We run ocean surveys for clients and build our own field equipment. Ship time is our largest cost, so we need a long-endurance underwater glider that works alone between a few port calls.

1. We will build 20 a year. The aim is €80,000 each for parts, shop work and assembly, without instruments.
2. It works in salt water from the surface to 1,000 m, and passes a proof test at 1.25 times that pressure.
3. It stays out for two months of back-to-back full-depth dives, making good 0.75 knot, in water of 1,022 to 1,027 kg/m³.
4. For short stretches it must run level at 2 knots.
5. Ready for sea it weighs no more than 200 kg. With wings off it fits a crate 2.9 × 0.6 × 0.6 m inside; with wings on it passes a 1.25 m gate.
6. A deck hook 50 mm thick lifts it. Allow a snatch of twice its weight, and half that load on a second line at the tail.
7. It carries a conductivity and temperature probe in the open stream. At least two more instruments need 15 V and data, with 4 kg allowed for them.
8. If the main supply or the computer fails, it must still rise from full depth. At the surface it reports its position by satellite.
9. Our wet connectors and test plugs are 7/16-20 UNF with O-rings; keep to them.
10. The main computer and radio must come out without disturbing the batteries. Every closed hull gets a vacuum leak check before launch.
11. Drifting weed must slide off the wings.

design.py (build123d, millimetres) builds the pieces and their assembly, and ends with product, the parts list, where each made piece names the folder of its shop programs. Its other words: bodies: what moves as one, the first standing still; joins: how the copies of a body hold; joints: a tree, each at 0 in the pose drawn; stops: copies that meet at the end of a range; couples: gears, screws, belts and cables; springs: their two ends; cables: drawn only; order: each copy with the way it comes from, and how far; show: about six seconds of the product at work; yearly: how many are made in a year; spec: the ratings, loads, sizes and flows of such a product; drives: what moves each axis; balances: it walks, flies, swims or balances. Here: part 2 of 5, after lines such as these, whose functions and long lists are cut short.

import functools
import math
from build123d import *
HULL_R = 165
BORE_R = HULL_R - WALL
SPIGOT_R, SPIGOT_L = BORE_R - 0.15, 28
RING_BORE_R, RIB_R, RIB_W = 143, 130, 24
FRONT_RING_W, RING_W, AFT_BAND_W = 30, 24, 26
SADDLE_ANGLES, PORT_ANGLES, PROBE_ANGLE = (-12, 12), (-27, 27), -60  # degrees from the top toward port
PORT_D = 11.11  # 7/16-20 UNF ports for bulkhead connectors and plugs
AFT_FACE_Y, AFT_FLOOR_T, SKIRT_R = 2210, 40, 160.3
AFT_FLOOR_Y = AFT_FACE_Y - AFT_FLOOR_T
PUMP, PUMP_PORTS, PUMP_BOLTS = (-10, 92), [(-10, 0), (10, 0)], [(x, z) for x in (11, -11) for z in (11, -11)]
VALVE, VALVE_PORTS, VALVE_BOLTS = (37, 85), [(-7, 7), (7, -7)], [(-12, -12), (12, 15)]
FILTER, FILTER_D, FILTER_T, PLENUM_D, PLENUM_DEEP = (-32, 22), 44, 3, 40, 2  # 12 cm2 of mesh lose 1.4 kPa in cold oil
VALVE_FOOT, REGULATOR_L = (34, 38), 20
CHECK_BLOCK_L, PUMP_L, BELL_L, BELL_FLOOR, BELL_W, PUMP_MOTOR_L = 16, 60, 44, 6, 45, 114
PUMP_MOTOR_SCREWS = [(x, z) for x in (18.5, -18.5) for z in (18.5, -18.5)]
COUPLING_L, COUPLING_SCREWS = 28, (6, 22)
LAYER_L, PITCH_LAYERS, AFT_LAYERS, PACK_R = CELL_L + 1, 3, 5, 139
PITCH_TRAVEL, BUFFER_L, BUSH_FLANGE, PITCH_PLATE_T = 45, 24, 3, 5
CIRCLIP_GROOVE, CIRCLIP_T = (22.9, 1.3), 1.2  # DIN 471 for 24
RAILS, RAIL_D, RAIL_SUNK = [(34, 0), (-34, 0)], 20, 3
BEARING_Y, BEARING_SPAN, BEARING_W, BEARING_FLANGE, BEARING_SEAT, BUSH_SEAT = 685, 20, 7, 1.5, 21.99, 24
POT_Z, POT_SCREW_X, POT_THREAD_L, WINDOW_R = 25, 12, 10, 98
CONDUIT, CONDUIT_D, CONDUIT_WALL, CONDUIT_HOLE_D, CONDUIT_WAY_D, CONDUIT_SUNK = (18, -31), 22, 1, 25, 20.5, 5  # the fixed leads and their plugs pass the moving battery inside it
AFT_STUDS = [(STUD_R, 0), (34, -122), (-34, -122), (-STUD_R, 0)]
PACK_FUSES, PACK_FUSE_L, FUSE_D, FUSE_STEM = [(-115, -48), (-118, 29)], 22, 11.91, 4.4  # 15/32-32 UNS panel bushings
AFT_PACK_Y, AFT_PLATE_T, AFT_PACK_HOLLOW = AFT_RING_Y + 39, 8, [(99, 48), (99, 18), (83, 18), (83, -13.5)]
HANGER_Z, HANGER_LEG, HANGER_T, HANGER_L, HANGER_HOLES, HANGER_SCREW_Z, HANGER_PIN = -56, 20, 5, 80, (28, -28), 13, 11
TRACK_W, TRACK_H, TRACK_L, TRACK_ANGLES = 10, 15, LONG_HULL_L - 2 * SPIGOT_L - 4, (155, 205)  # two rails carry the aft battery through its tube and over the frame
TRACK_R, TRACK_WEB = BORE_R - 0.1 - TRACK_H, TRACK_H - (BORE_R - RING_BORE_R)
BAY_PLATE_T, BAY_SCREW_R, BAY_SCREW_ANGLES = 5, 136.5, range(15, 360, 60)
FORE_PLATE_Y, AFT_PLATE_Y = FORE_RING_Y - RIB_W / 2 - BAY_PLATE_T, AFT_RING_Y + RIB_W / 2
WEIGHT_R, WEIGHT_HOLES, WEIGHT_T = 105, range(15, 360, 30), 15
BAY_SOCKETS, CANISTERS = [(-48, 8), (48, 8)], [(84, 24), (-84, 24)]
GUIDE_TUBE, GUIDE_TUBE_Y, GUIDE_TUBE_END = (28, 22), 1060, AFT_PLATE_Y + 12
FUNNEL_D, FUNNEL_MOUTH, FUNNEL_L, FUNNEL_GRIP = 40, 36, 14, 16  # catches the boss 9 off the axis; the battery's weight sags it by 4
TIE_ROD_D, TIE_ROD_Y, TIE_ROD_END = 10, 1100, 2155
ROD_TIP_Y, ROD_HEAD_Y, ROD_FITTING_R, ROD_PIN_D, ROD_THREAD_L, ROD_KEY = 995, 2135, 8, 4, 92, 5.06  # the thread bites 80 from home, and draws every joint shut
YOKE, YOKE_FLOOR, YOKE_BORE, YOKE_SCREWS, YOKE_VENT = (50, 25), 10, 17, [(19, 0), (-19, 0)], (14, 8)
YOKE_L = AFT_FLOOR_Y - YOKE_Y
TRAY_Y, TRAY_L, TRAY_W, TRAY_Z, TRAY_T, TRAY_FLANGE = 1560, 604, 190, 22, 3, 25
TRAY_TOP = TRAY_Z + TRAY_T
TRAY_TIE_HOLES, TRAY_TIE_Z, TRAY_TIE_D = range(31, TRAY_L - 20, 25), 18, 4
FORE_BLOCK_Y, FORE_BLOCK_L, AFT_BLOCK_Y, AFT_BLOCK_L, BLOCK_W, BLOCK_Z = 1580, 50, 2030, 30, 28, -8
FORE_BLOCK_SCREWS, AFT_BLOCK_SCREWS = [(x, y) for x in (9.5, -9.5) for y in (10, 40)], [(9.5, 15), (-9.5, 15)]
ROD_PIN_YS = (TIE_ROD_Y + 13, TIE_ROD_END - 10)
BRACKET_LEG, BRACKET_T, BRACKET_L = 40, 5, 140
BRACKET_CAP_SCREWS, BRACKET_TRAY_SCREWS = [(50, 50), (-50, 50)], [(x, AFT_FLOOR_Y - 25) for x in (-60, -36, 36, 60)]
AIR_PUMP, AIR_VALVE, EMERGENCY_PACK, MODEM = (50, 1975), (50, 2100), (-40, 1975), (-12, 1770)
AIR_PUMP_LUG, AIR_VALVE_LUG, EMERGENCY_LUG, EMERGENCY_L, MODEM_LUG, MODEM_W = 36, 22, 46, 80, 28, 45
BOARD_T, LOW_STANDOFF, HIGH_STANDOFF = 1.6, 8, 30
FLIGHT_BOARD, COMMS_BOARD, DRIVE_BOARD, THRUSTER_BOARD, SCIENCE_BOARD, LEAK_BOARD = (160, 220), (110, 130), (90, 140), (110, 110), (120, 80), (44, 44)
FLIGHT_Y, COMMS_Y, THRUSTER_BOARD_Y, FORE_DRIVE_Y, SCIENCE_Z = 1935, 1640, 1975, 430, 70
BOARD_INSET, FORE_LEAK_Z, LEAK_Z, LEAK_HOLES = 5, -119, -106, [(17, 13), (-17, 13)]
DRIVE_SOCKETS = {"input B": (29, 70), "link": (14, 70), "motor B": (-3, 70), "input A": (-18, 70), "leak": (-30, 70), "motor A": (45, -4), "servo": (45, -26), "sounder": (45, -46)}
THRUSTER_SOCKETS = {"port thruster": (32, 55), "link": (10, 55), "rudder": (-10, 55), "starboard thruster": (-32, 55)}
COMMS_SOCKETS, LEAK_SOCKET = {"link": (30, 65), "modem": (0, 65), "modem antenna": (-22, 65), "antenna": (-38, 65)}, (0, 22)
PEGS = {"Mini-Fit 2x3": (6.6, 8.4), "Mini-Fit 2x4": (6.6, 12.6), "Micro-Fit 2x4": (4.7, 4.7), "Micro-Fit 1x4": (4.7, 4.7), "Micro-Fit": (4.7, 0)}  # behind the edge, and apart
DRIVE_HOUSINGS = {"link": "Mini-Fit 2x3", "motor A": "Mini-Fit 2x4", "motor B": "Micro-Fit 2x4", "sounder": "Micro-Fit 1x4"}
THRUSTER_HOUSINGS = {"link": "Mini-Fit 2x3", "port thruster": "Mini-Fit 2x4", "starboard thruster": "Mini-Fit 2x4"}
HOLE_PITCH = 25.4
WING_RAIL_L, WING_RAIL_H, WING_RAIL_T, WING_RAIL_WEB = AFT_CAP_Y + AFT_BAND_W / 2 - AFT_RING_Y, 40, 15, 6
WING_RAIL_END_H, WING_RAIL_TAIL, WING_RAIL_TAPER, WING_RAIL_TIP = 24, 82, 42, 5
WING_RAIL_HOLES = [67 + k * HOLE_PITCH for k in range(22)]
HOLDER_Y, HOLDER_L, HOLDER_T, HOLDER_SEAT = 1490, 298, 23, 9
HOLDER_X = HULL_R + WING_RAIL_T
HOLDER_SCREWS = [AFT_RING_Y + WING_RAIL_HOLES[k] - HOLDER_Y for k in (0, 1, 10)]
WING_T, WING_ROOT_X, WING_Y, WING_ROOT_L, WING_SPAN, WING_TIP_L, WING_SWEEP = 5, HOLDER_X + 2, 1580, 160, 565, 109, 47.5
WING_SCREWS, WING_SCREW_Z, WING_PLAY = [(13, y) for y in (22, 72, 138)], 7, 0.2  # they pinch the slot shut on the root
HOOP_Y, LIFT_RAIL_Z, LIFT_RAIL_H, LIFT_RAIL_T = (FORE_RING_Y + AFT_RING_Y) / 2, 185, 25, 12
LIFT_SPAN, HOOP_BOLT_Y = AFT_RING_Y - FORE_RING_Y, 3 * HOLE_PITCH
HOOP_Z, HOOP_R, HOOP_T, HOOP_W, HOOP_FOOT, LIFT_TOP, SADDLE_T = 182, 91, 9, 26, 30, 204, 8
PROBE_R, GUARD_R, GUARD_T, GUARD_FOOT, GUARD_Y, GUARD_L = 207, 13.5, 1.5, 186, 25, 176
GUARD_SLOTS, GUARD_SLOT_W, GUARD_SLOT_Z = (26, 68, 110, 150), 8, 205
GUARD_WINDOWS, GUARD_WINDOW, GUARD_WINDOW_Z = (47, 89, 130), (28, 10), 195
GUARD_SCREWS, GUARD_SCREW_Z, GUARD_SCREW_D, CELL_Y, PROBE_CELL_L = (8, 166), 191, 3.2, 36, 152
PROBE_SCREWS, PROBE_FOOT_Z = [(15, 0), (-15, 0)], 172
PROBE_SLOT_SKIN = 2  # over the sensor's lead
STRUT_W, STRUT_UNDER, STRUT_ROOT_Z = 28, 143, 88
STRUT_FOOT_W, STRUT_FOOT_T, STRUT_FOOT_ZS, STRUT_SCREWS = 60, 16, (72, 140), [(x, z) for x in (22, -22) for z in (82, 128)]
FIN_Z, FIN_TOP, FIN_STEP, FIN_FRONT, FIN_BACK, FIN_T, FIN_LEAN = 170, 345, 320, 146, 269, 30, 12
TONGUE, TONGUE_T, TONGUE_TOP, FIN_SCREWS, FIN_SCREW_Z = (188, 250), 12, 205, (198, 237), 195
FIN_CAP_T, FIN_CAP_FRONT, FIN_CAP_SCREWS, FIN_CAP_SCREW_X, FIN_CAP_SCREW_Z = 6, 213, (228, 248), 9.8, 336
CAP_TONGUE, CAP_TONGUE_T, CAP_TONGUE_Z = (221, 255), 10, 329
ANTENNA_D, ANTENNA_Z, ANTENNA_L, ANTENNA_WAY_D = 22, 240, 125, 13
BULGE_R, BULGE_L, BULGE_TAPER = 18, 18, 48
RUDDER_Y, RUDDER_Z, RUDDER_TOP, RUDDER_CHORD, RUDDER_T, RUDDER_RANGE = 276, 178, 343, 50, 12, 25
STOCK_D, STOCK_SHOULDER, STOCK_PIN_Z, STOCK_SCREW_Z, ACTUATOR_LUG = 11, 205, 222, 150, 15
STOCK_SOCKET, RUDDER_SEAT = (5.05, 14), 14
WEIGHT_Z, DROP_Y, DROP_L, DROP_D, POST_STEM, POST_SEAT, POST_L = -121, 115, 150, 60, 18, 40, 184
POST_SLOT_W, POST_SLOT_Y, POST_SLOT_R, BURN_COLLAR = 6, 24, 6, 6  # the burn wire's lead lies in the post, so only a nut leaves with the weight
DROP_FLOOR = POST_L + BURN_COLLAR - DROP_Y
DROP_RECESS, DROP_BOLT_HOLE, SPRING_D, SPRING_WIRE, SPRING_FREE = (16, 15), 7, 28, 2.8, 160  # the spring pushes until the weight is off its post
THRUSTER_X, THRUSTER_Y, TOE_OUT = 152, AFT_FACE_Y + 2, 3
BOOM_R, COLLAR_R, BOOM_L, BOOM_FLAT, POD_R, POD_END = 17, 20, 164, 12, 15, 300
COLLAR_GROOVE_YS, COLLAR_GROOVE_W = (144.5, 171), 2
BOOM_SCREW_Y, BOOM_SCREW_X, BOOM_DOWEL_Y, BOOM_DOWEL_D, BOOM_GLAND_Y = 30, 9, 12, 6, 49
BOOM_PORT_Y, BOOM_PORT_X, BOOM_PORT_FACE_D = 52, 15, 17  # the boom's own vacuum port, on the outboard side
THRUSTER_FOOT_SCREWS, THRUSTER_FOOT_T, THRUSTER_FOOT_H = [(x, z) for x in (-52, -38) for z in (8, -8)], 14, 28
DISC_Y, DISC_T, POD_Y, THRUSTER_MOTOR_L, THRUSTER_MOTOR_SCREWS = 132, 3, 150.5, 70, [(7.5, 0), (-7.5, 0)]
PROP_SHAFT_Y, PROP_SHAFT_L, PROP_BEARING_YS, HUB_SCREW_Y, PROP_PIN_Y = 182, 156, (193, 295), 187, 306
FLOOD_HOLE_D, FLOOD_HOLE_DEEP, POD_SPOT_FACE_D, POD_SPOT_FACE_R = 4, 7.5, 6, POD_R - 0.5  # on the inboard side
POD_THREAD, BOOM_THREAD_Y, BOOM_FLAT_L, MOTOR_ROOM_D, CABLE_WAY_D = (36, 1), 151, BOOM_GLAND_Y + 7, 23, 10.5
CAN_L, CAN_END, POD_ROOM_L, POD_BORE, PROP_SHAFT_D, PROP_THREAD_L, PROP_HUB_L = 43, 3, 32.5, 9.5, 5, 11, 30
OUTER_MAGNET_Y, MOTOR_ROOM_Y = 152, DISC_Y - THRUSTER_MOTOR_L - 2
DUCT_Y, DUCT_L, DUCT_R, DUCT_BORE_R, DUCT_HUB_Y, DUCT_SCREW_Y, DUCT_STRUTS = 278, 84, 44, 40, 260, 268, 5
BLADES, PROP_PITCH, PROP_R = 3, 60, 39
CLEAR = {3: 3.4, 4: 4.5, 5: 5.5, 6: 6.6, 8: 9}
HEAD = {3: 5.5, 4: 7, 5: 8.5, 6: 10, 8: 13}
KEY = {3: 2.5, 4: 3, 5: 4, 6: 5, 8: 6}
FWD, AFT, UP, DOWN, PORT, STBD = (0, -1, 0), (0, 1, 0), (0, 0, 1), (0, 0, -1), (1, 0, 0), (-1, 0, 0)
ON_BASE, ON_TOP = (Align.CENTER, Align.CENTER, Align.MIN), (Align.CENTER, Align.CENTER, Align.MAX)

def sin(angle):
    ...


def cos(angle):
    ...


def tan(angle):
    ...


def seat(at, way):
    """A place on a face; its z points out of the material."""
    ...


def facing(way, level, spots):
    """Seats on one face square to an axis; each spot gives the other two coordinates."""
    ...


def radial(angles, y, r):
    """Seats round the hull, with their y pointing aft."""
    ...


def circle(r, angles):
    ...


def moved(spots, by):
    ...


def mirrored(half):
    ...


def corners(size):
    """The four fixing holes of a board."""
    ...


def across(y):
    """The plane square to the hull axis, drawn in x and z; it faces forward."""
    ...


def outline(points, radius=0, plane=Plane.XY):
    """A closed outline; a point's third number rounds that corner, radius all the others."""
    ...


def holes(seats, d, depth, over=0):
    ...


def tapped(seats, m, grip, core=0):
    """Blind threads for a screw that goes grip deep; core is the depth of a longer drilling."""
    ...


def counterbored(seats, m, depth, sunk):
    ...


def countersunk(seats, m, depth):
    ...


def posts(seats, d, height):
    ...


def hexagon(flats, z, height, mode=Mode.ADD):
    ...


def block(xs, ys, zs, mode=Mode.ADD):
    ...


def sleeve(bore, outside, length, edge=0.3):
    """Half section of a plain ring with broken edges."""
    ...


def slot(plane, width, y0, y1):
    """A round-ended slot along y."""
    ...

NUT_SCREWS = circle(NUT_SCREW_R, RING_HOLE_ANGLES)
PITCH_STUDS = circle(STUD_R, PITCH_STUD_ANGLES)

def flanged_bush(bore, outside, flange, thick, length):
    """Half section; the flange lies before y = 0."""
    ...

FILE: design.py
def pitch_plate_blank():
    with BuildSketch(across(PITCH_PLATE_T)) as sketch:
        Circle(PACK_R)
        with Locations(*circle(WINDOW_R, range(0, 360, 45))):
            Circle(26, mode=Mode.SUBTRACT)
        with Locations(CONDUIT):
            Circle(CONDUIT_HOLE_D / 2, mode=Mode.SUBTRACT)
        with Locations(*PITCH_STUDS):
            Circle(CLEAR[6] / 2, mode=Mode.SUBTRACT)
    extrude(sketch.sketch, amount=PITCH_PLATE_T)
    holes(facing(FWD, 0, RAILS), BUSH_SEAT, PITCH_PLATE_T)


def make_pitch_front_plate():
    with BuildPart() as plate:
        pitch_plate_blank()
        holes(facing(FWD, 0, [(0, 0)]), 24.2, PITCH_PLATE_T)
        holes(facing(FWD, 0, [*NUT_SCREWS, (0, POT_Z)]), 4, PITCH_PLATE_T)
    return plate.part


def make_pitch_back_plate():
    with BuildPart() as plate:
        pitch_plate_blank()
        holes(facing(FWD, 0, [(0, 0)]), 16, PITCH_PLATE_T)  # clears the tie rod's tip
        holes(facing(FWD, 0, PACK_FUSES[:1]), FUSE_D, PITCH_PLATE_T)
    return plate.part


def cradle(plane, r):
    """The hull's room under the tie rod and beside the tray."""
    with BuildSketch(plane) as sketch:
        Circle(r)
        add(outline(mirrored([(HULL_R, HULL_R), (HULL_R, AFT_PACK_HOLLOW[0][1]), *AFT_PACK_HOLLOW])), mode=Mode.SUBTRACT)
        fillet(sketch.vertices(), 4)
        with Locations(*AFT_STUDS):
            Circle(CLEAR[6] / 2, mode=Mode.SUBTRACT)
    return sketch.sketch


@functools.cache
def make_aft_battery_plate():
    with BuildPart() as plate:
        extrude(cradle(across(AFT_PLATE_T), TRACK_R), amount=AFT_PLATE_T)  # slides on the rails, and is free to enter the spigots
        holes(facing(AFT, AFT_PLATE_T, PACK_FUSES[1:]), FUSE_D, AFT_PLATE_T)
        countersunk(facing(AFT, AFT_PLATE_T, [(x, HANGER_Z + HANGER_SCREW_Z) for x in HANGER_HOLES]), 5, AFT_PLATE_T)
    return plate.part


@functools.cache
def make_battery_rail():
    """z is radial, from the hull's axis."""
    with BuildPart() as rail:
        block((-TRACK_W / 2, TRACK_W / 2), (-TRACK_L / 2, TRACK_L / 2), (TRACK_R, TRACK_R + TRACK_H))
        block((-TRACK_W, TRACK_W), (-SPIGOT_L - 0.5, SPIGOT_L + 0.5), (TRACK_R + TRACK_WEB, BORE_R), Mode.SUBTRACT)
    return rail.part


def angle_section(leg, thick, length):
    """An angle with its corner on x and its legs along y and z."""
    extrude(outline([(0, 0), (leg, 0), (leg, thick), (thick, thick), (thick, leg), (0, leg)], plane=Plane.YZ), amount=length / 2, both=True)


def battery_angle(pin_d):
    angle_section(HANGER_LEG, HANGER_T, HANGER_L)
    holes(facing(FWD, 0, [(x, HANGER_SCREW_Z) for x in HANGER_HOLES]), 5, HANGER_T)
    holes(facing(DOWN, 0, [(x / 2, HANGER_PIN) for x in HANGER_HOLES]), pin_d, HANGER_T)


def make_battery_hanger():
    with BuildPart() as angle:
        battery_angle(5)
    return angle.part


def make_battery_tongue():
    with BuildPart() as angle:
        battery_angle(CLEAR[5])
    return angle.part


# ================================================================ payload bay, tie rod and tray
def socket_screws(spot):
    return moved([(0, 17), (0, -17)], spot)


@functools.cache
def make_bay_plate():
    with BuildPart() as plate:
        with BuildSketch(across(BAY_PLATE_T)):
            Circle(RING_BORE_R - 0.5)
            Circle(13.1, mode=Mode.SUBTRACT)
            with Locations(*BAY_SOCKETS):
                Circle(10.2, mode=Mode.SUBTRACT)
            with Locations((0, SCIENCE_Z - 6)):
                SlotOverall(84, 44, mode=Mode.SUBTRACT)
            with Locations(*circle(BAY_SCREW_R, BAY_SCREW_ANGLES), *((x, HANGER_Z - HANGER_SCREW_Z) for x in HANGER_HOLES)):
                Circle(CLEAR[5] / 2, mode=Mode.SUBTRACT)
        extrude(amount=BAY_PLATE_T)
        holes(facing(FWD, 0, circle(WEIGHT_R, WEIGHT_HOLES) + CANISTERS), 5, BAY_PLATE_T)
        holes(facing(FWD, 0, [*moved(corners(SCIENCE_BOARD), (0, SCIENCE_Z)), *socket_screws(BAY_SOCKETS[0]), *socket_screws(BAY_SOCKETS[1])]), 3, BAY_PLATE_T)
    return plate.part


@functools.cache
def make_sector_weight():
    with BuildPart() as weight:
        with BuildSketch(across(WEIGHT_T)) as sketch:
            Circle(RIB_R - 5)
            Circle(WEIGHT_R - 17, mode=Mode.SUBTRACT)
            add(outline([(0, 0), *circle(200, (28, -28))]), mode=Mode.INTERSECT)
            fillet(sketch.vertices(), 3)
            with Locations(*circle(WEIGHT_R, (15, -15))):
                Circle(CLEAR[6] / 2, mode=Mode.SUBTRACT)
        extrude(amount=WEIGHT_T)
    return weight.part


def make_guide_tube():
    a, b, length = FORE_PLATE_Y + BAY_PLATE_T + 0.3 - GUIDE_TUBE_Y, AFT_PLATE_Y - 0.3 - GUIDE_TUBE_Y, GUIDE_TUBE_END - GUIDE_TUBE_Y
    r, bore = (d / 2 for d in GUIDE_TUBE)
    outside = [(r - 1.5, 0), (r - 1, 0.5), (r - 1, a), (r, a), (r, b), (r - 1, b), (r - 1, length - 0.5), (r - 1.5, length)]
    with BuildPart() as tube:
        revolve(outline([*outside, (bore + 0.8, length), (bore, length - 2), (bore, 2), (bore + 0.8, 0)]), axis=Axis.Y)
    return tube.part


def make_guide_funnel():
    r, throat, seat_r, end = FUNNEL_D / 2, GUIDE_TUBE[1] / 2 + 0.1, GUIDE_TUBE[0] / 2 - 1.05, FUNNEL_L + FUNNEL_GRIP
    inside = [(seat_r + 0.5, end), (seat_r, end - 0.5), (seat_r, FUNNEL_L), (throat, FUNNEL_L), (throat, FUNNEL_L - 1), (FUNNEL_MOUTH / 2, 0)]
    with BuildPart() as funnel:
        revolve(outline([(r - 0.5, 0), (r, 0.5), (r, end - 0.5), (r - 0.5, end), *inside]), axis=Axis.Y)
    return funnel.part


def make_tie_rod():
    with BuildPart() as rod:
        posts(facing(AFT, 0, [(0, 0)]), TIE_ROD_D, TIE_ROD_END - TIE_ROD_Y)
        holes(facing(PORT, TIE_ROD_D / 2, [(y - TIE_ROD_Y, 0) for y in ROD_PIN_YS]), ROD_PIN_D, TIE_ROD_D)
    return rod.part


def rod_pin_hole(y):
    holes(facing(PORT, ROD_FITTING_R, [(y, 0)]), ROD_PIN_D, 2 * ROD_FITTING_R)


def make_rod_tip():
    r, bore, floor = ROD_FITTING_R, TIE_ROD_D / 2 + 0.05, TIE_ROD_Y - ROD_TIP_Y
    thread = [(0, 0), (4, 0), (5, 1), (5, ROD_THREAD_L), (3.9, ROD_THREAD_L), (3.9, ROD_THREAD_L + 4)]
    with BuildPart() as tip:
        revolve(outline([*thread, (r - 2, ROD_THREAD_L + 4), (r, ROD_THREAD_L + 8), (r, floor + 24.5), (r - 0.5, floor + 25), (bore + 0.5, floor + 25), (bore, floor + 24.5), (bore, floor), (0, floor)]), axis=Axis.Y)
        rod_pin_hole(ROD_PIN_YS[0] - ROD_TIP_Y)
    return tip.part


def make_rod_yoke():
    """Takes the rod's pull into the aft cap; the head has 3 mm of play, as the hull shortens 1.6 at depth."""
    with BuildPart() as yoke:
        Box(YOKE[0], YOKE_L, YOKE[1], align=(Align.CENTER, Align.MIN, Align.CENTER))
        holes(facing(AFT, YOKE_L, [(0, 0)]), YOKE_BORE, YOKE_L - YOKE_FLOOR)
        holes(facing(FWD, 0, [(0, 0)]), TIE_ROD_D + 0.5, YOKE_FLOOR)
        holes(facing(FWD, 0, YOKE_SCREWS), CLEAR[5], YOKE_L)
        block((-YOKE_VENT[0] / 2, YOKE_VENT[0] / 2), (YOKE_L - YOKE_VENT[1], YOKE_L), (-YOKE[1], YOKE[1]), Mode.SUBTRACT)  # opens the vacuum port to the hull
    return yoke.part


def make_rod_head():
    r, bore, floor, length = ROD_FITTING_R, TIE_ROD_D / 2 + 0.05, TIE_ROD_END - ROD_HEAD_Y, 32
    with BuildPart() as head:
        revolve(outline([(bore + 0.5, 0), (r - 0.5, 0), (r, 0.5), (r, length - 0.5), (r - 0.5, length), (2.5, length), (2.5, floor), (bore, floor), (bore, 0.5)]), axis=Axis.Y)
        with BuildSketch(across(length)):  # socket for a 5 mm hex key
            RegularPolygon(ROD_KEY / 2, 6, major_radius=False, rotation=30)
        extrude(amount=length - floor, mode=Mode.SUBTRACT)
        rod_pin_hole(ROD_PIN_YS[-1] - ROD_HEAD_Y)
    return head.part


def rod_block(length, screws):
    block((-BLOCK_W / 2, BLOCK_W / 2), (0, length), (BLOCK_Z, TRAY_Z))
    holes(facing(FWD, 0, [(0, 0)]), TIE_ROD_D + 0.3, length)
    tapped(facing(UP, TRAY_Z, screws), 4, 7)


def make_fore_rod_block():
    with BuildPart() as part:
        rod_block(FORE_BLOCK_L, FORE_BLOCK_SCREWS)
    return part.part


def make_aft_rod_block():
    with BuildPart() as part:
        rod_block(AFT_BLOCK_L, AFT_BLOCK_SCREWS)
    return part.part


def lugs(at, reach):
    return moved([(0, reach), (0, -reach)], at)


BLOCK_SCREWS = moved(FORE_BLOCK_SCREWS, (0, FORE_BLOCK_Y)) + moved(AFT_BLOCK_SCREWS, (0, AFT_BLOCK_Y))
UNDER_SCREWS = lugs(AIR_PUMP, AIR_PUMP_LUG) + lugs(AIR_VALVE, AIR_VALVE_LUG) + lugs(EMERGENCY_PACK, EMERGENCY_LUG)
FLIGHT_POSTS = moved(corners(FLIGHT_BOARD) + [(x, 0) for x, _ in corners(FLIGHT_BOARD)[1:3]], (0, FLIGHT_Y))
LOW_POSTS = moved(corners(COMMS_BOARD), (0, COMMS_Y)) + moved(corners(THRUSTER_BOARD), (0, THRUSTER_BOARD_Y))
MODEM_SCREWS = moved([(MODEM_LUG, 0), (-MODEM_LUG, 0)], MODEM)
TRAY_WINDOW, TRAY_WINDOW_D = (0, 2102), 44


def make_tray():
    half, t, origin = TRAY_W / 2, TRAY_T, (0, -TRAY_Y)
    with BuildPart() as tray:
        extrude(outline(mirrored([(half, 0, 2 * t), (half, TRAY_FLANGE), (half - t, TRAY_FLANGE), (half - t, t, t)]), plane=across(TRAY_L)), amount=TRAY_L)
        holes(facing(PORT, half, [(y, TRAY_TIE_Z) for y in TRAY_TIE_HOLES]), TRAY_TIE_D, TRAY_W)
        holes(facing(UP, t, moved([TRAY_WINDOW], origin)), TRAY_WINDOW_D, t)
        holes(facing(UP, t, moved(BRACKET_TRAY_SCREWS, origin)), CLEAR[5], t)
        holes(facing(UP, t, moved(BLOCK_SCREWS, origin)), CLEAR[4], t)
        holes(facing(UP, t, moved(FLIGHT_POSTS + LOW_POSTS + UNDER_SCREWS + MODEM_SCREWS, origin)), 3, t)
    return tray.part


def make_tray_bracket():
    with BuildPart() as angle:
        angle_section(BRACKET_LEG, BRACKET_T, BRACKET_L)
        holes(facing(FWD, 0, moved(BRACKET_CAP_SCREWS, (0, -TRAY_TOP))), CLEAR[6], BRACKET_T)
        holes(facing(DOWN, 0, [(x, AFT_FLOOR_Y - y) for x, y in BRACKET_TRAY_SCREWS]), 5, BRACKET_T)
    return angle.part


def pegs(size, spot, housing="Micro-Fit"):
    """Holes for a Molex socket that lies with its mouth at the edge; a narrow Micro-Fit has only one."""
    back, apart = PEGS[housing]
    sides = (apart / 2, -apart / 2) if apart else [0]
    return moved([(-back, side) if spot[0] == size[0] / 2 else (side, -back) for side in sides], spot)


def bare_board(size, spots, peg_spots=()):
    with BuildSketch() as sketch:
        RectangleRounded(*size, 3)
        with Locations(*spots):
            Circle(1.6, mode=Mode.SUBTRACT)
        for spot in peg_spots:
            with Locations(spot):
                Circle(1.5, mode=Mode.SUBTRACT)
    return sketch.sketch


def make_flight_board():
    with BuildPart() as board:
        extrude(bare_board(FLIGHT_BOARD, moved(FLIGHT_POSTS, (0, -FLIGHT_Y))), amount=BOARD_T)
    return board.part


def make_comms_board():
    with BuildPart() as board:
        extrude(bare_board(COMMS_BOARD, corners(COMMS_BOARD), pegs(COMMS_BOARD, COMMS_SOCKETS["link"]) + pegs(COMMS_BOARD, COMMS_SOCKETS["modem"])), amount=BOARD_T)
    return board.part


def make_drive_board():
    spots = [peg for name, spot in DRIVE_SOCKETS.items() for peg in pegs(DRIVE_BOARD, spot, DRIVE_HOUSINGS.get(name, "Micro-Fit"))]
    with BuildPart() as board:
        extrude(bare_board(DRIVE_BOARD, corners(DRIVE_BOARD), spots), amount=BOARD_T)
    return board.part


def make_thruster_board():
    spots = [peg for name, spot in THRUSTER_SOCKETS.items() for peg in pegs(THRUSTER_BOARD, spot, THRUSTER_HOUSINGS.get(name, "Micro-Fit"))]
    with BuildPart() as board:
        extrude(bare_board(THRUSTER_BOARD, corners(THRUSTER_BOARD), spots), amount=BOARD_T)
    return board.part


def make_science_board():
    with BuildPart() as board:
        extrude(bare_board(SCIENCE_BOARD, corners(SCIENCE_BOARD)), amount=BOARD_T)
    return board.part


@functools.cache
def make_leak_board():
    with BuildPart() as board:
        extrude(bare_board(LEAK_BOARD, LEAK_HOLES, pegs(LEAK_BOARD, LEAK_SOCKET)), amount=BOARD_T)
    return board.part


# ================================================================ wings, lifting hoop and probe
@functools.cache
def make_wing_rail():
    half, neck, end, tip = WING_RAIL_H / 2, WING_RAIL_END_H / 2, WING_RAIL_L, WING_RAIL_L + WING_RAIL_TAIL
    edge = [(-12, neck, 5), (6, neck, 7), (16, half, 7), (end - 16, half, 7), (end - 6, neck, 7), (tip, neck, 8)]
    with BuildPart() as rail:
        extrude(outline([*edge, *((y, -z, r) for y, z, r in reversed(edge))], plane=Plane.YZ.offset(-0.5)), amount=WING_RAIL_T + 0.5)
        extrude(outline([(WING_RAIL_T, tip - WING_RAIL_TAPER), (WING_RAIL_T, tip), (WING_RAIL_TIP, tip)]), amount=half, both=True, mode=Mode.SUBTRACT)  # the tail fairs into the thruster boom
        block((-1, 0.5), (11.5, end - 11.5), (-half, half), Mode.SUBTRACT)  # clears the hull between its two pads
        with BuildSketch(Plane.YZ):  # pocket for trim weights
            with Locations((end / 2, 0)):
                RectangleRounded(end - 70, 30, 7)
        extrude(amount=WING_RAIL_T - WING_RAIL_WEB, mode=Mode.SUBTRACT)
        counterbored(facing(PORT, WING_RAIL_T - 8.5, [(0, 0), (end, 0)]), 5, 8, 8.5)
        holes(facing(PORT, WING_RAIL_T, [(y, 0) for y in WING_RAIL_HOLES]), 5, WING_RAIL_WEB)
    return rail.part


@functools.cache
def make_wing_holder():
    root, half = WING_Y - HOLDER_Y, (WING_T + WING_PLAY) / 2
    screws = moved(WING_SCREWS, (WING_ROOT_X - HOLDER_X, root))
    nose = [(0, 7, 7), (3, 12, 11), (9, 17, 14.5), (18, 21, 17), (30, HOLDER_T, 18)]  # station, thickness, half height
    with BuildPart() as holder:
        sections = [outline([(0, -h), (t / 5, -h), (t, -0.4 * h), (t, 0.4 * h), (t / 5, h), (0, h)], plane=across(at)) for at, t, h in nose]
        loft(sections, ruled=True)
        extrude(sections[-1], amount=HOLDER_L - nose[-1][0], dir=AFT)
        block((WING_ROOT_X - HOLDER_X - 0.2, HOLDER_T), (root - 0.5, root + WING_ROOT_L + 0.5), (-half, half), Mode.SUBTRACT)
        holes(facing(PORT, HOLDER_SEAT, [(y, 0) for y in HOLDER_SCREWS]), CLEAR[5], HOLDER_SEAT)
        holes(facing(PORT, HOLDER_SEAT, [(y, 0) for y in HOLDER_SCREWS]), 11, 0, over=HOLDER_T)
        holes(facing(UP, WING_SCREW_Z, screws), CLEAR[4], 2 * WING_SCREW_Z)
        for place in facing(UP, WING_SCREW_Z, screws) + facing(DOWN, -WING_SCREW_Z, screws):  # either pocket takes the head or the nut
            with BuildSketch(Plane(place)):
                RegularPolygon(3.75, 6, major_radius=False)
            extrude(amount=12, mode=Mode.SUBTRACT)
    return holder.part


@functools.cache
def make_wing():
    tab, span = HOLDER_X + HOLDER_T - WING_ROOT_X, WING_SPAN - WING_ROOT_X
    tip = (span - tab + 4) * tan(WING_SWEEP)
    with BuildPart() as wing:
        points = [(0, 0, 1), (tab - 4, 0, 3), (span, tip, 4), (span, tip + WING_TIP_L, 2), (tab + 1, WING_ROOT_L, 4), (0, WING_ROOT_L, 1)]
        extrude(outline(points), amount=WING_T / 2, both=True)
        holes(facing(UP, WING_T / 2, WING_SCREWS), CLEAR[4], WING_T)
    return wing.part


@functools.cache
def make_saddle():
    with BuildPart() as saddle:
        with BuildSketch(across(RING_W / 2)) as sketch:
            Circle(HULL_R + SADDLE_T)
            add(outline([(0, 0), *circle(200, (16, -16))]), mode=Mode.INTERSECT)
            add(outline(mirrored([(HOOP_W / 2, LIFT_TOP, 2), (HOOP_W / 2, HULL_R - 5)])))
            Circle(HULL_R, mode=Mode.SUBTRACT)
            fillet([v for v in sketch.vertices() if abs(abs(v.X) - HOOP_W / 2) < 0.01 and v.Y < LIFT_RAIL_Z], 4.5)
            with Locations((0, LIFT_RAIL_Z)):
                RectangleRounded(LIFT_RAIL_T + 0.3, LIFT_RAIL_H + 7, 3.5, mode=Mode.SUBTRACT)
        extrude(amount=RING_W)
        countersunk(radial(SADDLE_ANGLES, 0, HULL_R + SADDLE_T - 0.2), 6, SADDLE_T + 1)
        cross_bolt([0])
    return saddle.part


def cross_bolt(ys):
    """A countersunk bolt through the port cheek into a thread in the other."""
    spots = [(y, LIFT_RAIL_Z) for y in ys]
    countersunk(facing(PORT, HOOP_W / 2 - 0.2, spots), 6, HOOP_W / 2)
    holes(facing(STBD, -HOOP_W / 2, spots), 6, HOOP_W / 2)


def make_lifting_rail():
    with BuildPart() as rail:
        with BuildSketch(Plane.YZ):
            Rectangle(LIFT_SPAN + RING_W - 2, LIFT_RAIL_H)
        extrude(amount=LIFT_RAIL_T / 2, both=True)
        ys = [-LIFT_SPAN / 2, *(k * HOLE_PITCH for k in range(-5, 6)), LIFT_SPAN / 2]
        holes(facing(PORT, LIFT_RAIL_T / 2, [(y, 0) for y in ys]), CLEAR[6], LIFT_RAIL_T)
    return rail.part


def make_lifting_hoop():
    foot = LIFT_RAIL_Z - LIFT_RAIL_H / 2
    with BuildPart() as hoop:
        with BuildSketch(Plane.YZ) as sketch:
            with Locations((0, HOOP_Z)):
                Circle(HOOP_R)
                Circle(HOOP_R - HOOP_T, mode=Mode.SUBTRACT)
                Rectangle(2 * HOOP_R, HOOP_R, align=(Align.CENTER, Align.MAX), mode=Mode.SUBTRACT)
            for side in (1, -1):
                inner = side * (HOOP_R - HOOP_FOOT)
                add(outline([(side * HOOP_R, foot, 2), (side * HOOP_R, HOOP_Z), (side * (HOOP_R - HOOP_T / 2), LIFT_TOP), (inner, LIFT_TOP, 2), (inner, foot, 2)]))
            fillet([v for v in sketch.vertices() if abs(v.Y - LIFT_TOP) < 0.01 and abs(v.X) > HOOP_R - HOOP_FOOT + 5], 4.5)
        extrude(amount=HOOP_W / 2, both=True)
        block((-LIFT_RAIL_T / 2 - 0.15, LIFT_RAIL_T / 2 + 0.15), (-HOOP_R, HOOP_R), (foot, foot + LIFT_RAIL_H + 0.3), Mode.SUBTRACT)
        cross_bolt([HOOP_BOLT_Y, -HOOP_BOLT_Y])
    return hoop.part


def probe_post(y0, y1):
    """A round-topped post that fills the guard and holds one end of the cell."""
    r = GUARD_R - GUARD_T
    extrude(outline(mirrored([(r - 0.05, PROBE_R + r - 0.05, r - 0.1), (r - 0.05, HULL_R + 6)]), plane=across(y1)), amount=y1 - y0)


def guard_screws(ys, x):
    spots = [(GUARD_Y + y, GUARD_SCREW_Z) for y in ys]
    return facing(PORT, x, spots) + facing(STBD, -x, spots)


def hull_relief(ring_y):
    holes(facing(FWD, ring_y - 300, [(0, 0)]), 2 * HULL_R, 600)
    holes(facing(AFT, ring_y - RING_W / 2, [(0, 0)]) + facing(FWD, ring_y + RING_W / 2, [(0, 0)]), 2 * HULL_R + 1, 300)


def make_probe_base():
    """Stations from the fore ring; z is radial."""
    end, ring, roof = GUARD_Y + GUARD_L, LIFT_SPAN, PROBE_FOOT_Z - PROBE_SLOT_SKIN
    with BuildPart() as base:
        extrude(outline([(end + 1, 160), (ring - 12, 160), (ring - 12, PROBE_FOOT_Z), (ring - 40, 188), (end + 1, 188)], plane=Plane.YZ), amount=15, both=True)
        block((-20, 20), (ring - 12, ring + 12), (160, PROBE_FOOT_Z))
        probe_post(end - 19, end + 3)
        hull_relief(ring)
        holes(facing(FWD, end - 19, [(0, PROBE_R)]), 16.2, 6.2)
        holes(facing(UP, PROBE_FOOT_Z, [(0, ring)]), 19.5, 10)  # round the penetrator, which seals on the ring
        holes(facing(UP, PROBE_FOOT_Z, moved(PROBE_SCREWS, (0, ring))), CLEAR[4], 10)
        holes(facing(FWD, end - 19, [(0, PROBE_R)]), 7, 22)  # the cell's outlet
        way = [(end - 19, 160), (ring, 160), (ring, roof), (ring - 12, roof), (ring - 40, 182), (end - 2, 182), (end - 2, PROBE_R), (end - 19, PROBE_R)]
        extrude(outline(way, plane=Plane.YZ), amount=2, both=True, mode=Mode.SUBTRACT)  # the lead is laid into this slot from below
        holes(guard_screws(GUARD_SCREWS[1:], GUARD_R), 2.3, GUARD_R)  # open into the slot
    return base.part


def make_probe_intake():
    with BuildPart() as intake:
        extrude(outline([(-12, 160), (14, 160), (14, 173), (-12, 173)], plane=Plane.YZ), amount=15, both=True)
        extrude(outline([(7, 172), (GUARD_Y + 6, 171), (GUARD_Y + 6, PROBE_R + 8), (GUARD_Y - 3, PROBE_R + 8)], plane=Plane.YZ), amount=8, both=True)
        probe_post(GUARD_Y - 1, CELL_Y + 6)
        hull_relief(0)
        holes(facing(AFT, CELL_Y + 6, [(0, PROBE_R)]), 16.2, 6.2)
        holes(facing(AFT, CELL_Y, [(0, PROBE_R)]), 8, CELL_Y)
        holes(facing(UP, 173, [(0, 0)]), CLEAR[5], 10)
        holes(guard_screws(GUARD_SCREWS[:1], GUARD_R), 2.3, 11)
    return intake.part


def make_probe_guard():
    with BuildPart() as guard:
        with BuildSketch(across(GUARD_L)):
            with Locations((0, PROBE_R - 50)):
                SlotCenterToCenter(100, 2 * GUARD_R, rotation=90)
                SlotCenterToCenter(100, 2 * (GUARD_R - GUARD_T), rotation=90, mode=Mode.SUBTRACT)
            with Locations((0, GUARD_FOOT)):
                Rectangle(40, 100, align=(Align.CENTER, Align.MAX), mode=Mode.SUBTRACT)
        extrude(amount=GUARD_L)
        with BuildSketch(Plane.YZ):
            with Locations(*((y, GUARD_SLOT_Z + 15) for y in GUARD_SLOTS)):
                RectangleRounded(GUARD_SLOT_W, 30, 2)
            with Locations(*((y, GUARD_WINDOW_Z) for y in GUARD_WINDOWS)):
                RectangleRounded(*GUARD_WINDOW, 3)
            with Locations(*((y, GUARD_SCREW_Z) for y in GUARD_SCREWS)):
                Circle(GUARD_SCREW_D / 2)
        extrude(amount=GUARD_R + 1, both=True, mode=Mode.SUBTRACT)
    return guard.part


# ================================================================ fin, rudder and drop weight
def antenna_y(z):
    return FIN_FRONT + FIN_T / 2 + (z - FIN_Z) * tan(FIN_LEAN)


def antenna_seat(z):
    return seat((0, antenna_y(z), z), (0, sin(FIN_LEAN), cos(FIN_LEAN)))


def fin_screws(x):
    spots = [(y, FIN_SCREW_Z) for y in FIN_SCREWS]
    return facing(PORT, x, spots) + facing(STBD, -x, spots)


def fin_cap_screws():
    spots = [(y, FIN_CAP_SCREW_Z) for y in FIN_CAP_SCREWS]
    return facing(PORT, FIN_CAP_SCREW_X, spots) + facing(STBD, -FIN_CAP_SCREW_X, spots)


def make_fin_strut():
    eye, (a, b) = RUDDER_Y + 21, TONGUE
    root = [(0, STRUT_FOOT_ZS[0]), (STRUT_FOOT_T, STRUT_FOOT_ZS[0]), (STRUT_FOOT_T, STRUT_ROOT_Z, 6.5)]
    under = [*root, (a, STRUT_UNDER), (eye, STRUT_UNDER), (eye + 6, 148, 4.5), (eye + 36, 148, 9)]
    over = [(eye + 36, FIN_Z, 9), (b, FIN_Z, 4.5), (b, TONGUE_TOP, 3), (a, TONGUE_TOP, 3), (a, FIN_Z, 4.5), (FIN_FRONT - 3, FIN_Z), (FIN_FRONT - 11, 163, 5), (88, 158), (0, 146)]
    with BuildPart() as strut:
        extrude(outline(under + over, plane=Plane.YZ), amount=STRUT_W / 2, both=True)
        for side in (1, -1):
            block((side * TONGUE_T / 2, side * STRUT_W), (a - 6, b + 6), (FIN_Z, TONGUE_TOP), Mode.SUBTRACT)
            block((side * TONGUE_T / 2, side * STRUT_W), (eye, eye + 40), (STRUT_UNDER, FIN_Z), Mode.SUBTRACT)
        block((-STRUT_FOOT_W / 2, STRUT_FOOT_W / 2), (0, STRUT_FOOT_T), STRUT_FOOT_ZS)
        with BuildSketch(Plane.YZ):  # recovery eye
            with Locations((eye + 18, 159)):
                SlotOverall(24, 11)
        extrude(amount=STRUT_W, both=True, mode=Mode.SUBTRACT)
        holes(facing(AFT, STRUT_FOOT_T, STRUT_SCREWS), CLEAR[8], STRUT_FOOT_T)
        holes(facing(UP, FIN_Z, [(0, RUDDER_Y)]), RUDDER_SEAT, FIN_Z - STRUT_UNDER)
        holes(facing(UP, FIN_Z, [(0, antenna_y(FIN_Z))]), ANTENNA_WAY_D, FIN_Z - STRUT_ROOT_Z)  # passes the antenna's 12 mm plug
        holes(facing(PORT, STRUT_W / 2, [(RUDDER_Y, STOCK_SCREW_Z)]), 7, STRUT_W)
        holes(facing(PORT, STRUT_W / 2, [(y + 8, 156) for y in FIN_SCREWS]), 7, STRUT_W)
        holes(fin_screws(TONGUE_T / 2)[:2], 4, TONGUE_T)
        tapped(facing(DOWN, STRUT_UNDER, lugs((0, RUDDER_Y), ACTUATOR_LUG)), 3, 7)
    return strut.part


def fin_section(z, shoulder):
    """Round nose, full thickness to the shoulder, then a taper to the rudder."""
    nose, half = antenna_y(z), FIN_T / 2
    with BuildSketch(Plane.XY.offset(z)) as sketch:
        with BuildLine():
            ThreePointArc((-half, nose), (0, nose - half), (half, nose))
            Polyline(*mirrored([(half, nose), (half, shoulder), (RUDDER_T / 2 + 1, FIN_BACK)]))
        make_face()
    return sketch.sketch


def make_fin():
    with BuildPart() as fin:
        loft([fin_section(FIN_Z, 252), fin_section(FIN_TOP, 218)], ruled=True)
        with Locations(antenna_seat(FIN_STEP - BULGE_L)):  # the antenna's socket swells out of the leading edge
            Cylinder(BULGE_R, BULGE_L + 6, align=ON_BASE)
            Cone(FIN_T / 2 - 2, BULGE_R, BULGE_TAPER, align=ON_TOP)
        block((-FIN_T, FIN_T), (FIN_FRONT, FIN_CAP_FRONT - 1), (FIN_STEP, FIN_TOP), Mode.SUBTRACT)
        block((-TONGUE_T / 2 - 0.15, TONGUE_T / 2 + 0.15), (TONGUE[0] - 5, TONGUE[1] + 5), (FIN_Z, TONGUE_TOP + 0.5), Mode.SUBTRACT)
        holes([antenna_seat(ANTENNA_Z)], ANTENNA_D + 0.3, 0, over=ANTENNA_L)
        holes([antenna_seat(ANTENNA_Z)], ANTENNA_WAY_D, 80)  # passes the antenna's plug
        countersunk(fin_screws(FIN_T / 2 - 0.3), 4, FIN_T / 2)
        block((-CAP_TONGUE_T / 2 - 0.15, CAP_TONGUE_T / 2 + 0.15), (CAP_TONGUE[0] - 0.2, CAP_TONGUE[1] + 0.2), (CAP_TONGUE_Z - 0.5, FIN_TOP), Mode.SUBTRACT)
        holes(fin_cap_screws(), 3.2, FIN_CAP_SCREW_X)
        holes(fin_cap_screws(), 6.5, 0, over=8)
        holes(facing(DOWN, FIN_Z, [(0, RUDDER_Y)]), 17, 2)  # clears the rudder bush
    return fin.part

def make_fin_cap():
    end = RUDDER_Y - RUDDER_T / 2 + RUDDER_CHORD
    with BuildPart() as cap:
        extrude(outline(mirrored([(16, FIN_CAP_FRONT, 5), (16, FIN_CAP_FRONT + 25, 40), (9, end, 7)]), plane=Plane.XY.offset(FIN_TOP)), amount=FIN_CAP_T)
        fillet(cap.edges().group_by(Axis.Z)[-1], 2)
        block((-CAP_TONGUE_T / 2, CAP_TONGUE_T / 2), CAP_TONGUE, (CAP_TONGUE_Z, FIN_TOP))
        holes(fin_cap_screws(), 2.3, FIN_CAP_SCREW_X)
        holes(facing(UP, FIN_TOP + FIN_CAP_T, [(0, RUDDER_Y)]), 4.3, FIN_CAP_T)  # upper rudder bearing
    return cap.part


def make_rudder():
    r, edge = RUDDER_T / 2, RUDDER_CHORD - RUDDER_T / 2
    with BuildPart() as rudder:
        with BuildSketch(Plane.XY.offset(RUDDER_Z)):
            with BuildLine():
                ThreePointArc((-r, 0), (0, -r), (r, 0))
                Polyline(*mirrored([(r, 0), (r, 8), (1, edge)]))
            make_face()
        extrude(amount=RUDDER_TOP - RUDDER_Z, dir=UP)
        block((-r, r), (-r, STOCK_D / 2 + 1), (RUDDER_Z, STOCK_SHOULDER), Mode.SUBTRACT)
        holes(facing(DOWN, STOCK_SHOULDER, [(0, 0)]), 6.2, 28)
        holes(facing(UP, RUDDER_TOP, [(0, 0)]), 4.3, 12)
        holes(facing(PORT, r, [(0, STOCK_PIN_Z)]), 2, RUDDER_T)
    return rudder.part


def make_rudder_stock():
    r, foot, socket, floor = STOCK_D / 2, STRUT_UNDER + 1, STOCK_SOCKET[0] / 2, STRUT_UNDER + 1 + STOCK_SOCKET[1]
    points = [(socket, foot), (r - 0.5, foot), (r, foot + 0.5), (r, STOCK_SHOULDER - 0.3), (r - 0.3, STOCK_SHOULDER), (3, STOCK_SHOULDER), (3, 229.5), (2.5, 230), (0, 230), (0, floor), (socket, floor)]
    with BuildPart() as stock:
        revolve(outline(points, plane=Plane.XZ), axis=Axis.Z)
        holes(facing(PORT, r, [(0, STOCK_SCREW_Z)]), 3, r)
        holes(facing(PORT, 3, [(0, STOCK_PIN_Z)]), 2, 6)
    return stock.part


def make_rudder_bush():
    with BuildPart() as bush:
        revolve(flanged_bush(STOCK_D + 0.15, RUDDER_SEAT + 0.06, 16, 1.5, 12), axis=Axis.Y)
    return bush.part


def make_drop_post():
    thread = [(0, -POST_STEM), (4.9, -POST_STEM), (6, 1.1 - POST_STEM), (6, -4), (4.7, -4), (4.7, 0)]
    with BuildPart() as post:
        revolve(outline([*thread, (14.5, 0), (15, 0.5), (15, POST_SEAT - 0.5), (14.5, POST_SEAT), (10, POST_SEAT), (10, POST_L - 1), (9, POST_L), (0, POST_L)]), axis=Axis.Y)
        tapped(facing(AFT, POST_L, [(0, 0)]), 6, 12)
        holes(facing(PORT, 15, [(POST_SEAT / 2, 0)]), 8, 30)  # for a tommy bar
        extrude(slot(Plane.XY.offset(POST_SLOT_R), POST_SLOT_W, POST_SLOT_Y, POST_L + POST_SLOT_W), amount=10, mode=Mode.SUBTRACT)
    return post.part


def make_drop_weight():
    r, floor, head, recess, bolt = DROP_D / 2, DROP_FLOOR, DROP_L - DROP_RECESS[1], DROP_RECESS[0] / 2, DROP_BOLT_HOLE / 2
    with BuildPart() as weight:
        revolve(outline([(11.3, 0), (r - 1, 0), (r, 1), (r, DROP_L, 20), (recess, DROP_L), (recess, head), (bolt, head), (bolt, floor), (10.3, floor), (10.3, 1)]), axis=Axis.Y)
        holes(facing(PORT, r, [(floor + 10, 0)]), 8, DROP_D)  # lets the sea to the burn wire
    return weight.part


def make_drop_spring():
    with BuildPart() as spring:
        Cylinder(SPRING_D / 2, DROP_Y - POST_SEAT, align=ON_BASE)
        Cylinder(SPRING_D / 2 - SPRING_WIRE, DROP_Y - POST_SEAT, align=ON_BASE, mode=Mode.SUBTRACT)
    return spring.part


# ================================================================ thrusters
BOOM_PLACE = Pos(0, THRUSTER_Y - AFT_FACE_Y) * Rot(0, 0, -TOE_OUT)  # seen from the bracket's origin


@functools.cache
def make_thruster_bracket():
    def toed(x, y):
        return tuple((BOOM_PLACE * Pos(x, y)).position)[:2]

    arm, heel = -BOOM_FLAT - 12, BOOM_SCREW_Y + 12
    knee = (toed(arm, THRUSTER_FOOT_T - 3)[0], THRUSTER_FOOT_T, 4.5)
    with BuildPart() as bracket:
        points = [(-60, 0), (-16, 0), toed(-BOOM_FLAT, 4), toed(-BOOM_FLAT, heel), (*toed(arm, heel), 3), knee, (-60, THRUSTER_FOOT_T)]
        extrude(outline(points), amount=THRUSTER_FOOT_H / 2, both=True)
        holes(facing(AFT, THRUSTER_FOOT_T, THRUSTER_FOOT_SCREWS), CLEAR[5], THRUSTER_FOOT_T)
        holes([BOOM_PLACE * seat((-BOOM_FLAT, BOOM_SCREW_Y, 0), PORT)], 6, 12)
        holes([BOOM_PLACE * seat((-BOOM_FLAT, BOOM_DOWEL_Y, 0), PORT)], BOOM_DOWEL_D, 10)
    return bracket.part


def collar_groove(y):
    return [(COLLAR_R, y), (COLLAR_R - 1, y), (COLLAR_R - 1, y + COLLAR_GROOVE_W), (COLLAR_R, y + COLLAR_GROOVE_W)]


@functools.cache
def make_thruster_boom():
    outside = [(0, 0), (10, 0), (BOOM_R, 14), (BOOM_R, 140), (COLLAR_R, 143), *collar_groove(COLLAR_GROOVE_YS[0]), (COLLAR_R, BOOM_L - 1), (COLLAR_R - 1, BOOM_L)]
    inside = [(18, BOOM_L), (18, BOOM_THREAD_Y), (17.5, BOOM_THREAD_Y), (17.5, 148), (14.6, 148), (14, 146), (14, DISC_Y), (MOTOR_ROOM_D / 2, DISC_Y), (MOTOR_ROOM_D / 2, MOTOR_ROOM_Y), (0, MOTOR_ROOM_Y)]  # M36 x 1
    with BuildPart() as boom:
        revolve(outline(outside + inside), axis=Axis.Y)
        block((-BOOM_FLAT, -BOOM_R), (0, BOOM_FLAT_L), (-BOOM_R, BOOM_R), Mode.SUBTRACT)
        counterbored(facing(PORT, BOOM_SCREW_X, [(BOOM_SCREW_Y, 0)]), 6, BOOM_SCREW_X + BOOM_FLAT, 9)
        holes(facing(STBD, -BOOM_FLAT, [(BOOM_DOWEL_Y, 0)]), BOOM_DOWEL_D + 0.1, 12)
        tapped(facing(STBD, -BOOM_FLAT, [(BOOM_GLAND_Y, 0)]), 8, 8.5, core=BOOM_FLAT + 2)
        holes(facing(AFT, MOTOR_ROOM_Y, [(0, 0)]), CABLE_WAY_D, MOTOR_ROOM_Y - BOOM_GLAND_Y + 2)
        vacuum_port = facing(PORT, BOOM_PORT_X, [(BOOM_PORT_Y, 0)])
        holes(vacuum_port, BOOM_PORT_FACE_D, 0, over=BOOM_R)
        tapped(vacuum_port, PORT_D, 12)  # opens into the cable way
    return boom.part


@functools.cache
def make_motor_disc():
    with BuildPart() as disc:
        revolve(sleeve(5, 27.9, DISC_T), axis=Axis.Y)
        countersunk(facing(AFT, DISC_T - 0.1, THRUSTER_MOTOR_SCREWS), 3, DISC_T)
    return disc.part


@functools.cache
def make_coupling_can():  # parts the dry motor from the sea
    flange = POD_Y - DISC_Y - DISC_T
    outside = [(13.45, 0), (13.95, 1), (13.95, 4), (12.4, 4), (12.4, 6.7), (13.95, 6.7), (13.95, flange - 2), (17.2, flange - 2), (17.2, flange), (10.5, flange), (10.5, CAN_L - 0.5), (10, CAN_L)]
    with BuildPart() as can:
        revolve(outline([*outside, (0, CAN_L), (0, CAN_L - CAN_END), (9.5, CAN_L - CAN_END), (9.5, 0)]), axis=Axis.Y)
    return can.part


@functools.cache
def make_thruster_pod():
    def y(station):
        return station - POD_Y

    (front, back), large, race = PROP_BEARING_YS, 7.995, 5.495  # M7 seats for a 625 and a 685 bearing
    thread = [(17.3, 0), (17.3, 2.3), (18, 3), (18, 10.5), (17.2, 10.5), (17.2, 14)]  # M36 x 1
    outside = [(COLLAR_R - 1, 14), (COLLAR_R, 15), *collar_groove(y(COLLAR_GROOVE_YS[1])), (COLLAR_R, y(181)), (POD_R, y(190)), (POD_R, y(DUCT_HUB_Y)), (10.9, y(DUCT_HUB_Y)), (10.9, y(POD_END) - 0.6), (10.3, y(POD_END))]
    inside = [(5.8, y(POD_END)), (race, y(POD_END) - 0.3), (race, y(back)), (POD_BORE / 2, y(back)), (POD_BORE / 2, y(front + 5)), (large, y(front + 5)), (large, y(front) + 0.3), (8.3, y(front)), (8.3, POD_ROOM_L), (15, POD_ROOM_L), (15, 0)]
    with BuildPart() as pod:
        revolve(outline(thread + outside + inside), axis=Axis.Y)
        spot_face = facing(STBD, -POD_SPOT_FACE_R, [(y(HUB_SCREW_Y), 0)])
        holes(spot_face, POD_SPOT_FACE_D, 0, over=COLLAR_R - POD_SPOT_FACE_R)
        holes(spot_face, FLOOD_HOLE_D, FLOOD_HOLE_DEEP)  # floods the coupling, and takes a pin spanner
        holes(facing(UP, 11, [(0, y(DUCT_SCREW_Y))]), 3, 22)
    return pod.part


@functools.cache
def make_propeller_shaft():
    with BuildPart() as shaft:
        r, end = PROP_SHAFT_D / 2, PROP_SHAFT_L
        revolve(outline([(0, 0), (r, 0), (r, end - PROP_THREAD_L), (2, end - PROP_THREAD_L), (2, end - 0.5), (1.5, end), (0, end)]), axis=Axis.Y)
        holes(facing(PORT, 2.5, [(PROP_PIN_Y - PROP_SHAFT_Y, 0)]), 2, 5)
    return shaft.part


@functools.cache
def make_duct():
    hub, r = DUCT_HUB_Y - DUCT_Y, DUCT_BORE_R
    with BuildPart() as duct:
        with BuildSketch():
            with BuildLine():
                ThreePointArc((r + 0.6, 0), (DUCT_R, DUCT_L / 2.4), (r - 0.4, DUCT_L))
                Polyline((r - 0.4, DUCT_L), (r - 1.8, DUCT_L), (r, DUCT_L - 30), (r, 14), (r - 1, 1), (r + 0.6, 0))
            make_face()
        revolve(axis=Axis.Y)
        revolve(outline([(11, hub), (POD_R, hub), (POD_R, 0), (12.6, POD_END - DUCT_Y), (11, POD_END - DUCT_Y)]), axis=Axis.Y)
        for place in radial(range(0, 360, 360 // DUCT_STRUTS), 11, 12):
            with BuildSketch(Plane(place)):
                SlotOverall(20, 3.4, rotation=90)
            extrude(amount=r - 11.4)
        countersunk(radial((0, 180), DUCT_SCREW_Y - DUCT_Y, POD_R - 0.4), 3, 4.5)
    return duct.part


@functools.cache
def make_port_propeller():
    """Three right-handed blades of constant pitch; seen from astern, it turns clockwise to go ahead."""
    with BuildPart() as screw:
        revolve(outline([(2.6, PROP_HUB_L), (2.6, 0), (3.45, 0), (3.45, 1.5), (11, 1.5), (11, 22), (7, PROP_HUB_L)]), axis=Axis.Y)
        for blade in range(BLADES):
            with BuildPart(mode=Mode.PRIVATE) as vane:
                for r, chord, thick in ((8, 18, 3.2), (18, 26, 2.8), (28, 30, 2.2), (34, 24, 1.9), (PROP_R - 1.8, 14, 1.7)):
                    twist = math.degrees(math.atan(PROP_PITCH / (2 * math.pi * r)))
                    with BuildSketch(Plane(radial([blade * 360 / BLADES], 11.5, r)[0])):
                        Ellipse(0.58 * chord, thick / 2, rotation=twist)
                        Rectangle(chord, thick + 1, rotation=twist, mode=Mode.INTERSECT)
                loft()
            add(vane.part)
        block((-6.5, 6.5), (0, PROP_PIN_Y - POD_END + 1), (-1.1, 1.1), Mode.SUBTRACT)  # takes the shaft's pin
    return screw.part


def make_starboard_propeller():
    with BuildPart() as screw:
        add(make_port_propeller())
        mirror(about=Plane.YZ, mode=Mode.REPLACE)
    return screw.part


# ================================================================ standard parts
def shank(m, length):
    revolve(outline([(0, 0), (m / 2, 0), (m / 2, 0.12 * m - length), (0.38 * m, -length), (0, -length)], plane=Plane.XZ), axis=Axis.Z)


@functools.cache
def cap_screw(m, length):
    with BuildPart() as screw:
        shank(m, length)
        Cylinder(HEAD[m] / 2, m, align=ON_BASE)
        hexagon(KEY[m], 0.45 * m, m, Mode.SUBTRACT)
    return screw.part


@functools.cache
def flat_screw(m, length):
    with BuildPart() as screw:
        shank(m, length)
        Cone(m / 2, 1.12 * m, 0.62 * m, align=ON_TOP)
        hexagon(KEY[m] * 0.8, -0.44 * m, m, Mode.SUBTRACT)
    return screw.part


@functools.cache
def set_screw(m, length):
    with BuildPart() as screw:
        shank(m, length)
        hexagon(m / 2, -0.39 * length, length, Mode.SUBTRACT)
    return screw.part


@functools.cache
def tapping_screw():
    with BuildPart() as screw:
        revolve(outline([(0, 2.4), (1.8, 2.4), (2.75, 1.4), (2.75, 0), (1.45, 0), (1.45, -7.2), (0.3, -9.5), (0, -9.5)], plane=Plane.XZ), axis=Axis.Z)
    return screw.part


@functools.cache
def nut(m, flats, height, collar=0):
    with BuildPart() as part:
        hexagon(flats, 0, height)
        Cylinder(0.45 * flats, height + collar, align=ON_BASE)
        Cylinder(m / 2, height + collar, align=ON_BASE, mode=Mode.SUBTRACT)
    return part.part


@functools.cache
def tube(bore, outside, length, start=0):
    """Studs, pins, inserts, washers, clips and bearing rings."""
    with BuildPart() as part:
        with Locations((0, 0, start)):
            Cylinder(outside / 2, length, align=ON_BASE)
            if bore:
                Cylinder(bore / 2, length, align=ON_BASE, mode=Mode.SUBTRACT)
    return part.part


def make_circlip():
    with BuildPart() as clip:  # without its lugs
        add(tube(CIRCLIP_GROOVE[0], 28, CIRCLIP_T))
        block((-2, 2), (0, 20), (0, CIRCLIP_T), Mode.SUBTRACT)
    return clip.part


def spring_pin(d, length):
    return tube(0.6 * d, d, length, -length / 2)


@functools.cache
def o_ring(bore, cord):
    with BuildPart() as ring:
        Torus((bore + cord) / 2, cord / 2)
    return ring.part


@functools.cache
def standoff(height):
    with BuildPart() as post:
        hexagon(5.5, 0, height)
        shank(3, 5)
        holes([Pos(0, 0, height)], 3, 6)
    return post.part


@functools.cache
def stepped(*steps, bore=0):
    """A round bought part: each step is (diameter, from z, to z); a negative diameter is a hexagon's flats."""
    with BuildPart() as part:
        for d, z0, z1 in steps:
            if d < 0:
                hexagon(-d, z0, z1 - z0)
            else:
                posts([Pos(0, 0, z0)], d, z1 - z0)
        if bore:
            holes([Pos(0, 0, 200)], bore, 400)
    return part.part


# ================================================================ bought units
PORT_STEM = (PORT_D, -12, 0)


@functools.cache
def gearmotor(d, length, shaft, screws, pilot=0):
    """Its face at z = 0, its case below."""
    with BuildPart() as case:
        Cylinder(d / 2, length - 12, align=ON_TOP)
        Cylinder(d / 2 - 1, length, align=ON_TOP)  # encoder
        if pilot:
            Cylinder(pilot / 2, 2, align=ON_BASE)
        holes([Pos(0, 0, 2)], shaft + 0.1, 14.5)
        if screws:
            holes([Pos(*spot) for spot in screws], 3, 7)
    return case.part


def make_pump_motor():
    with BuildPart() as case:
        add(gearmotor(BELL_W, PUMP_MOTOR_L, 6, ()))
        Box(BELL_W, BELL_W, 4, align=ON_TOP)
        holes([Pos(*spot) for spot in PUMP_MOTOR_SCREWS], CLEAR[3], 4)
        holes([Pos()], 6.1, 4)
    return case.part


def cartridge_block(length, ports):
    Box(30, 30, length, align=ON_BASE)
    holes([Pos(*spot, length) for spot in PUMP_BOLTS], CLEAR[4], length)
    holes([Pos(*spot, ports) for spot in PUMP_PORTS], 5, ports)


def make_check_block():
    with BuildPart() as part:
        cartridge_block(CHECK_BLOCK_L, CHECK_BLOCK_L)
    return part.part


def make_oil_pump():
    with BuildPart() as pump:
        cartridge_block(PUMP_L, 14)
        Cylinder(8, PUMP_L + 3, align=ON_BASE)
        holes([Pos(0, 0, PUMP_L + 3)], 6.1, 23.5)
        holes([Pos(0, 0, 40)], 18.4, 30.5)
    return pump.part


def make_flow_regulator():
    with BuildPart() as plate:
        Box(*VALVE_FOOT, REGULATOR_L, align=ON_BASE)
        holes([Pos(x, -z, REGULATOR_L) for x, z in VALVE_BOLTS], CLEAR[4], REGULATOR_L)
        holes([Pos(x, -z, REGULATOR_L) for x, z in VALVE_PORTS], 4, REGULATOR_L)
    return plate.part


def make_return_valve():
    inlet, outlet = ((x, -z) for x, z in VALVE_PORTS)
    with BuildPart() as valve:
        Box(*VALVE_FOOT, 26, align=ON_BASE)
        Cylinder(11, 96, align=ON_BASE)
        holes([Pos(x, -z, 26) for x, z in VALVE_BOLTS], CLEAR[4], 26)
        holes([Pos(0, 0, 50)], 10.1, 45)
        for x, y in (inlet, outlet):
            holes([Pos(x, y, 14)], 4, 14)
            holes([Location(Plane((x, y, 14), z_dir=(x, y, 0)))], 4, math.hypot(x, y))
    return valve.part


def make_valve_spool():
    x, z = VALVE_PORTS[0]
    with BuildPart() as spool:
        posts([Pos(0, 0, 5.2)], 10, 44.6)
        holes([Location(Plane((0, 0, 14), z_dir=(z, x, 0)))], 4.6, 6, over=6)
    return spool.part


def make_oil_filter():
    with BuildPart() as screen:
        Cylinder(FILTER_D / 2 - 0.08, FILTER_T, align=ON_TOP)
        holes([Pos(*spot) for spot in [(0, 0), *circle(8, range(0, 360, 60)), *circle(16, range(0, 360, 30))]], 7, FILTER_T)  # without its mesh
    return screen.part


def make_bladder_stem():
    with BuildPart() as stem:
        add(stepped(PORT_STEM, (-19, 0, 6), (14.2, 6, 24)))
        holes([Pos(0, 0, 21)], 6, 33)
        holes([Pos(*spot, 24) for spot in [(0, 0), *circle(2, range(0, 360, 60))]], 1.4, 3)
    return stem.part


@functools.cache
def jaw_coupling():
    with BuildPart() as coupling:
        add(tube(6, 19, COUPLING_L))
        holes(facing(FWD, -9.5, [(0, z) for z in COUPLING_SCREWS]), 4, 9.5)
    return coupling.part
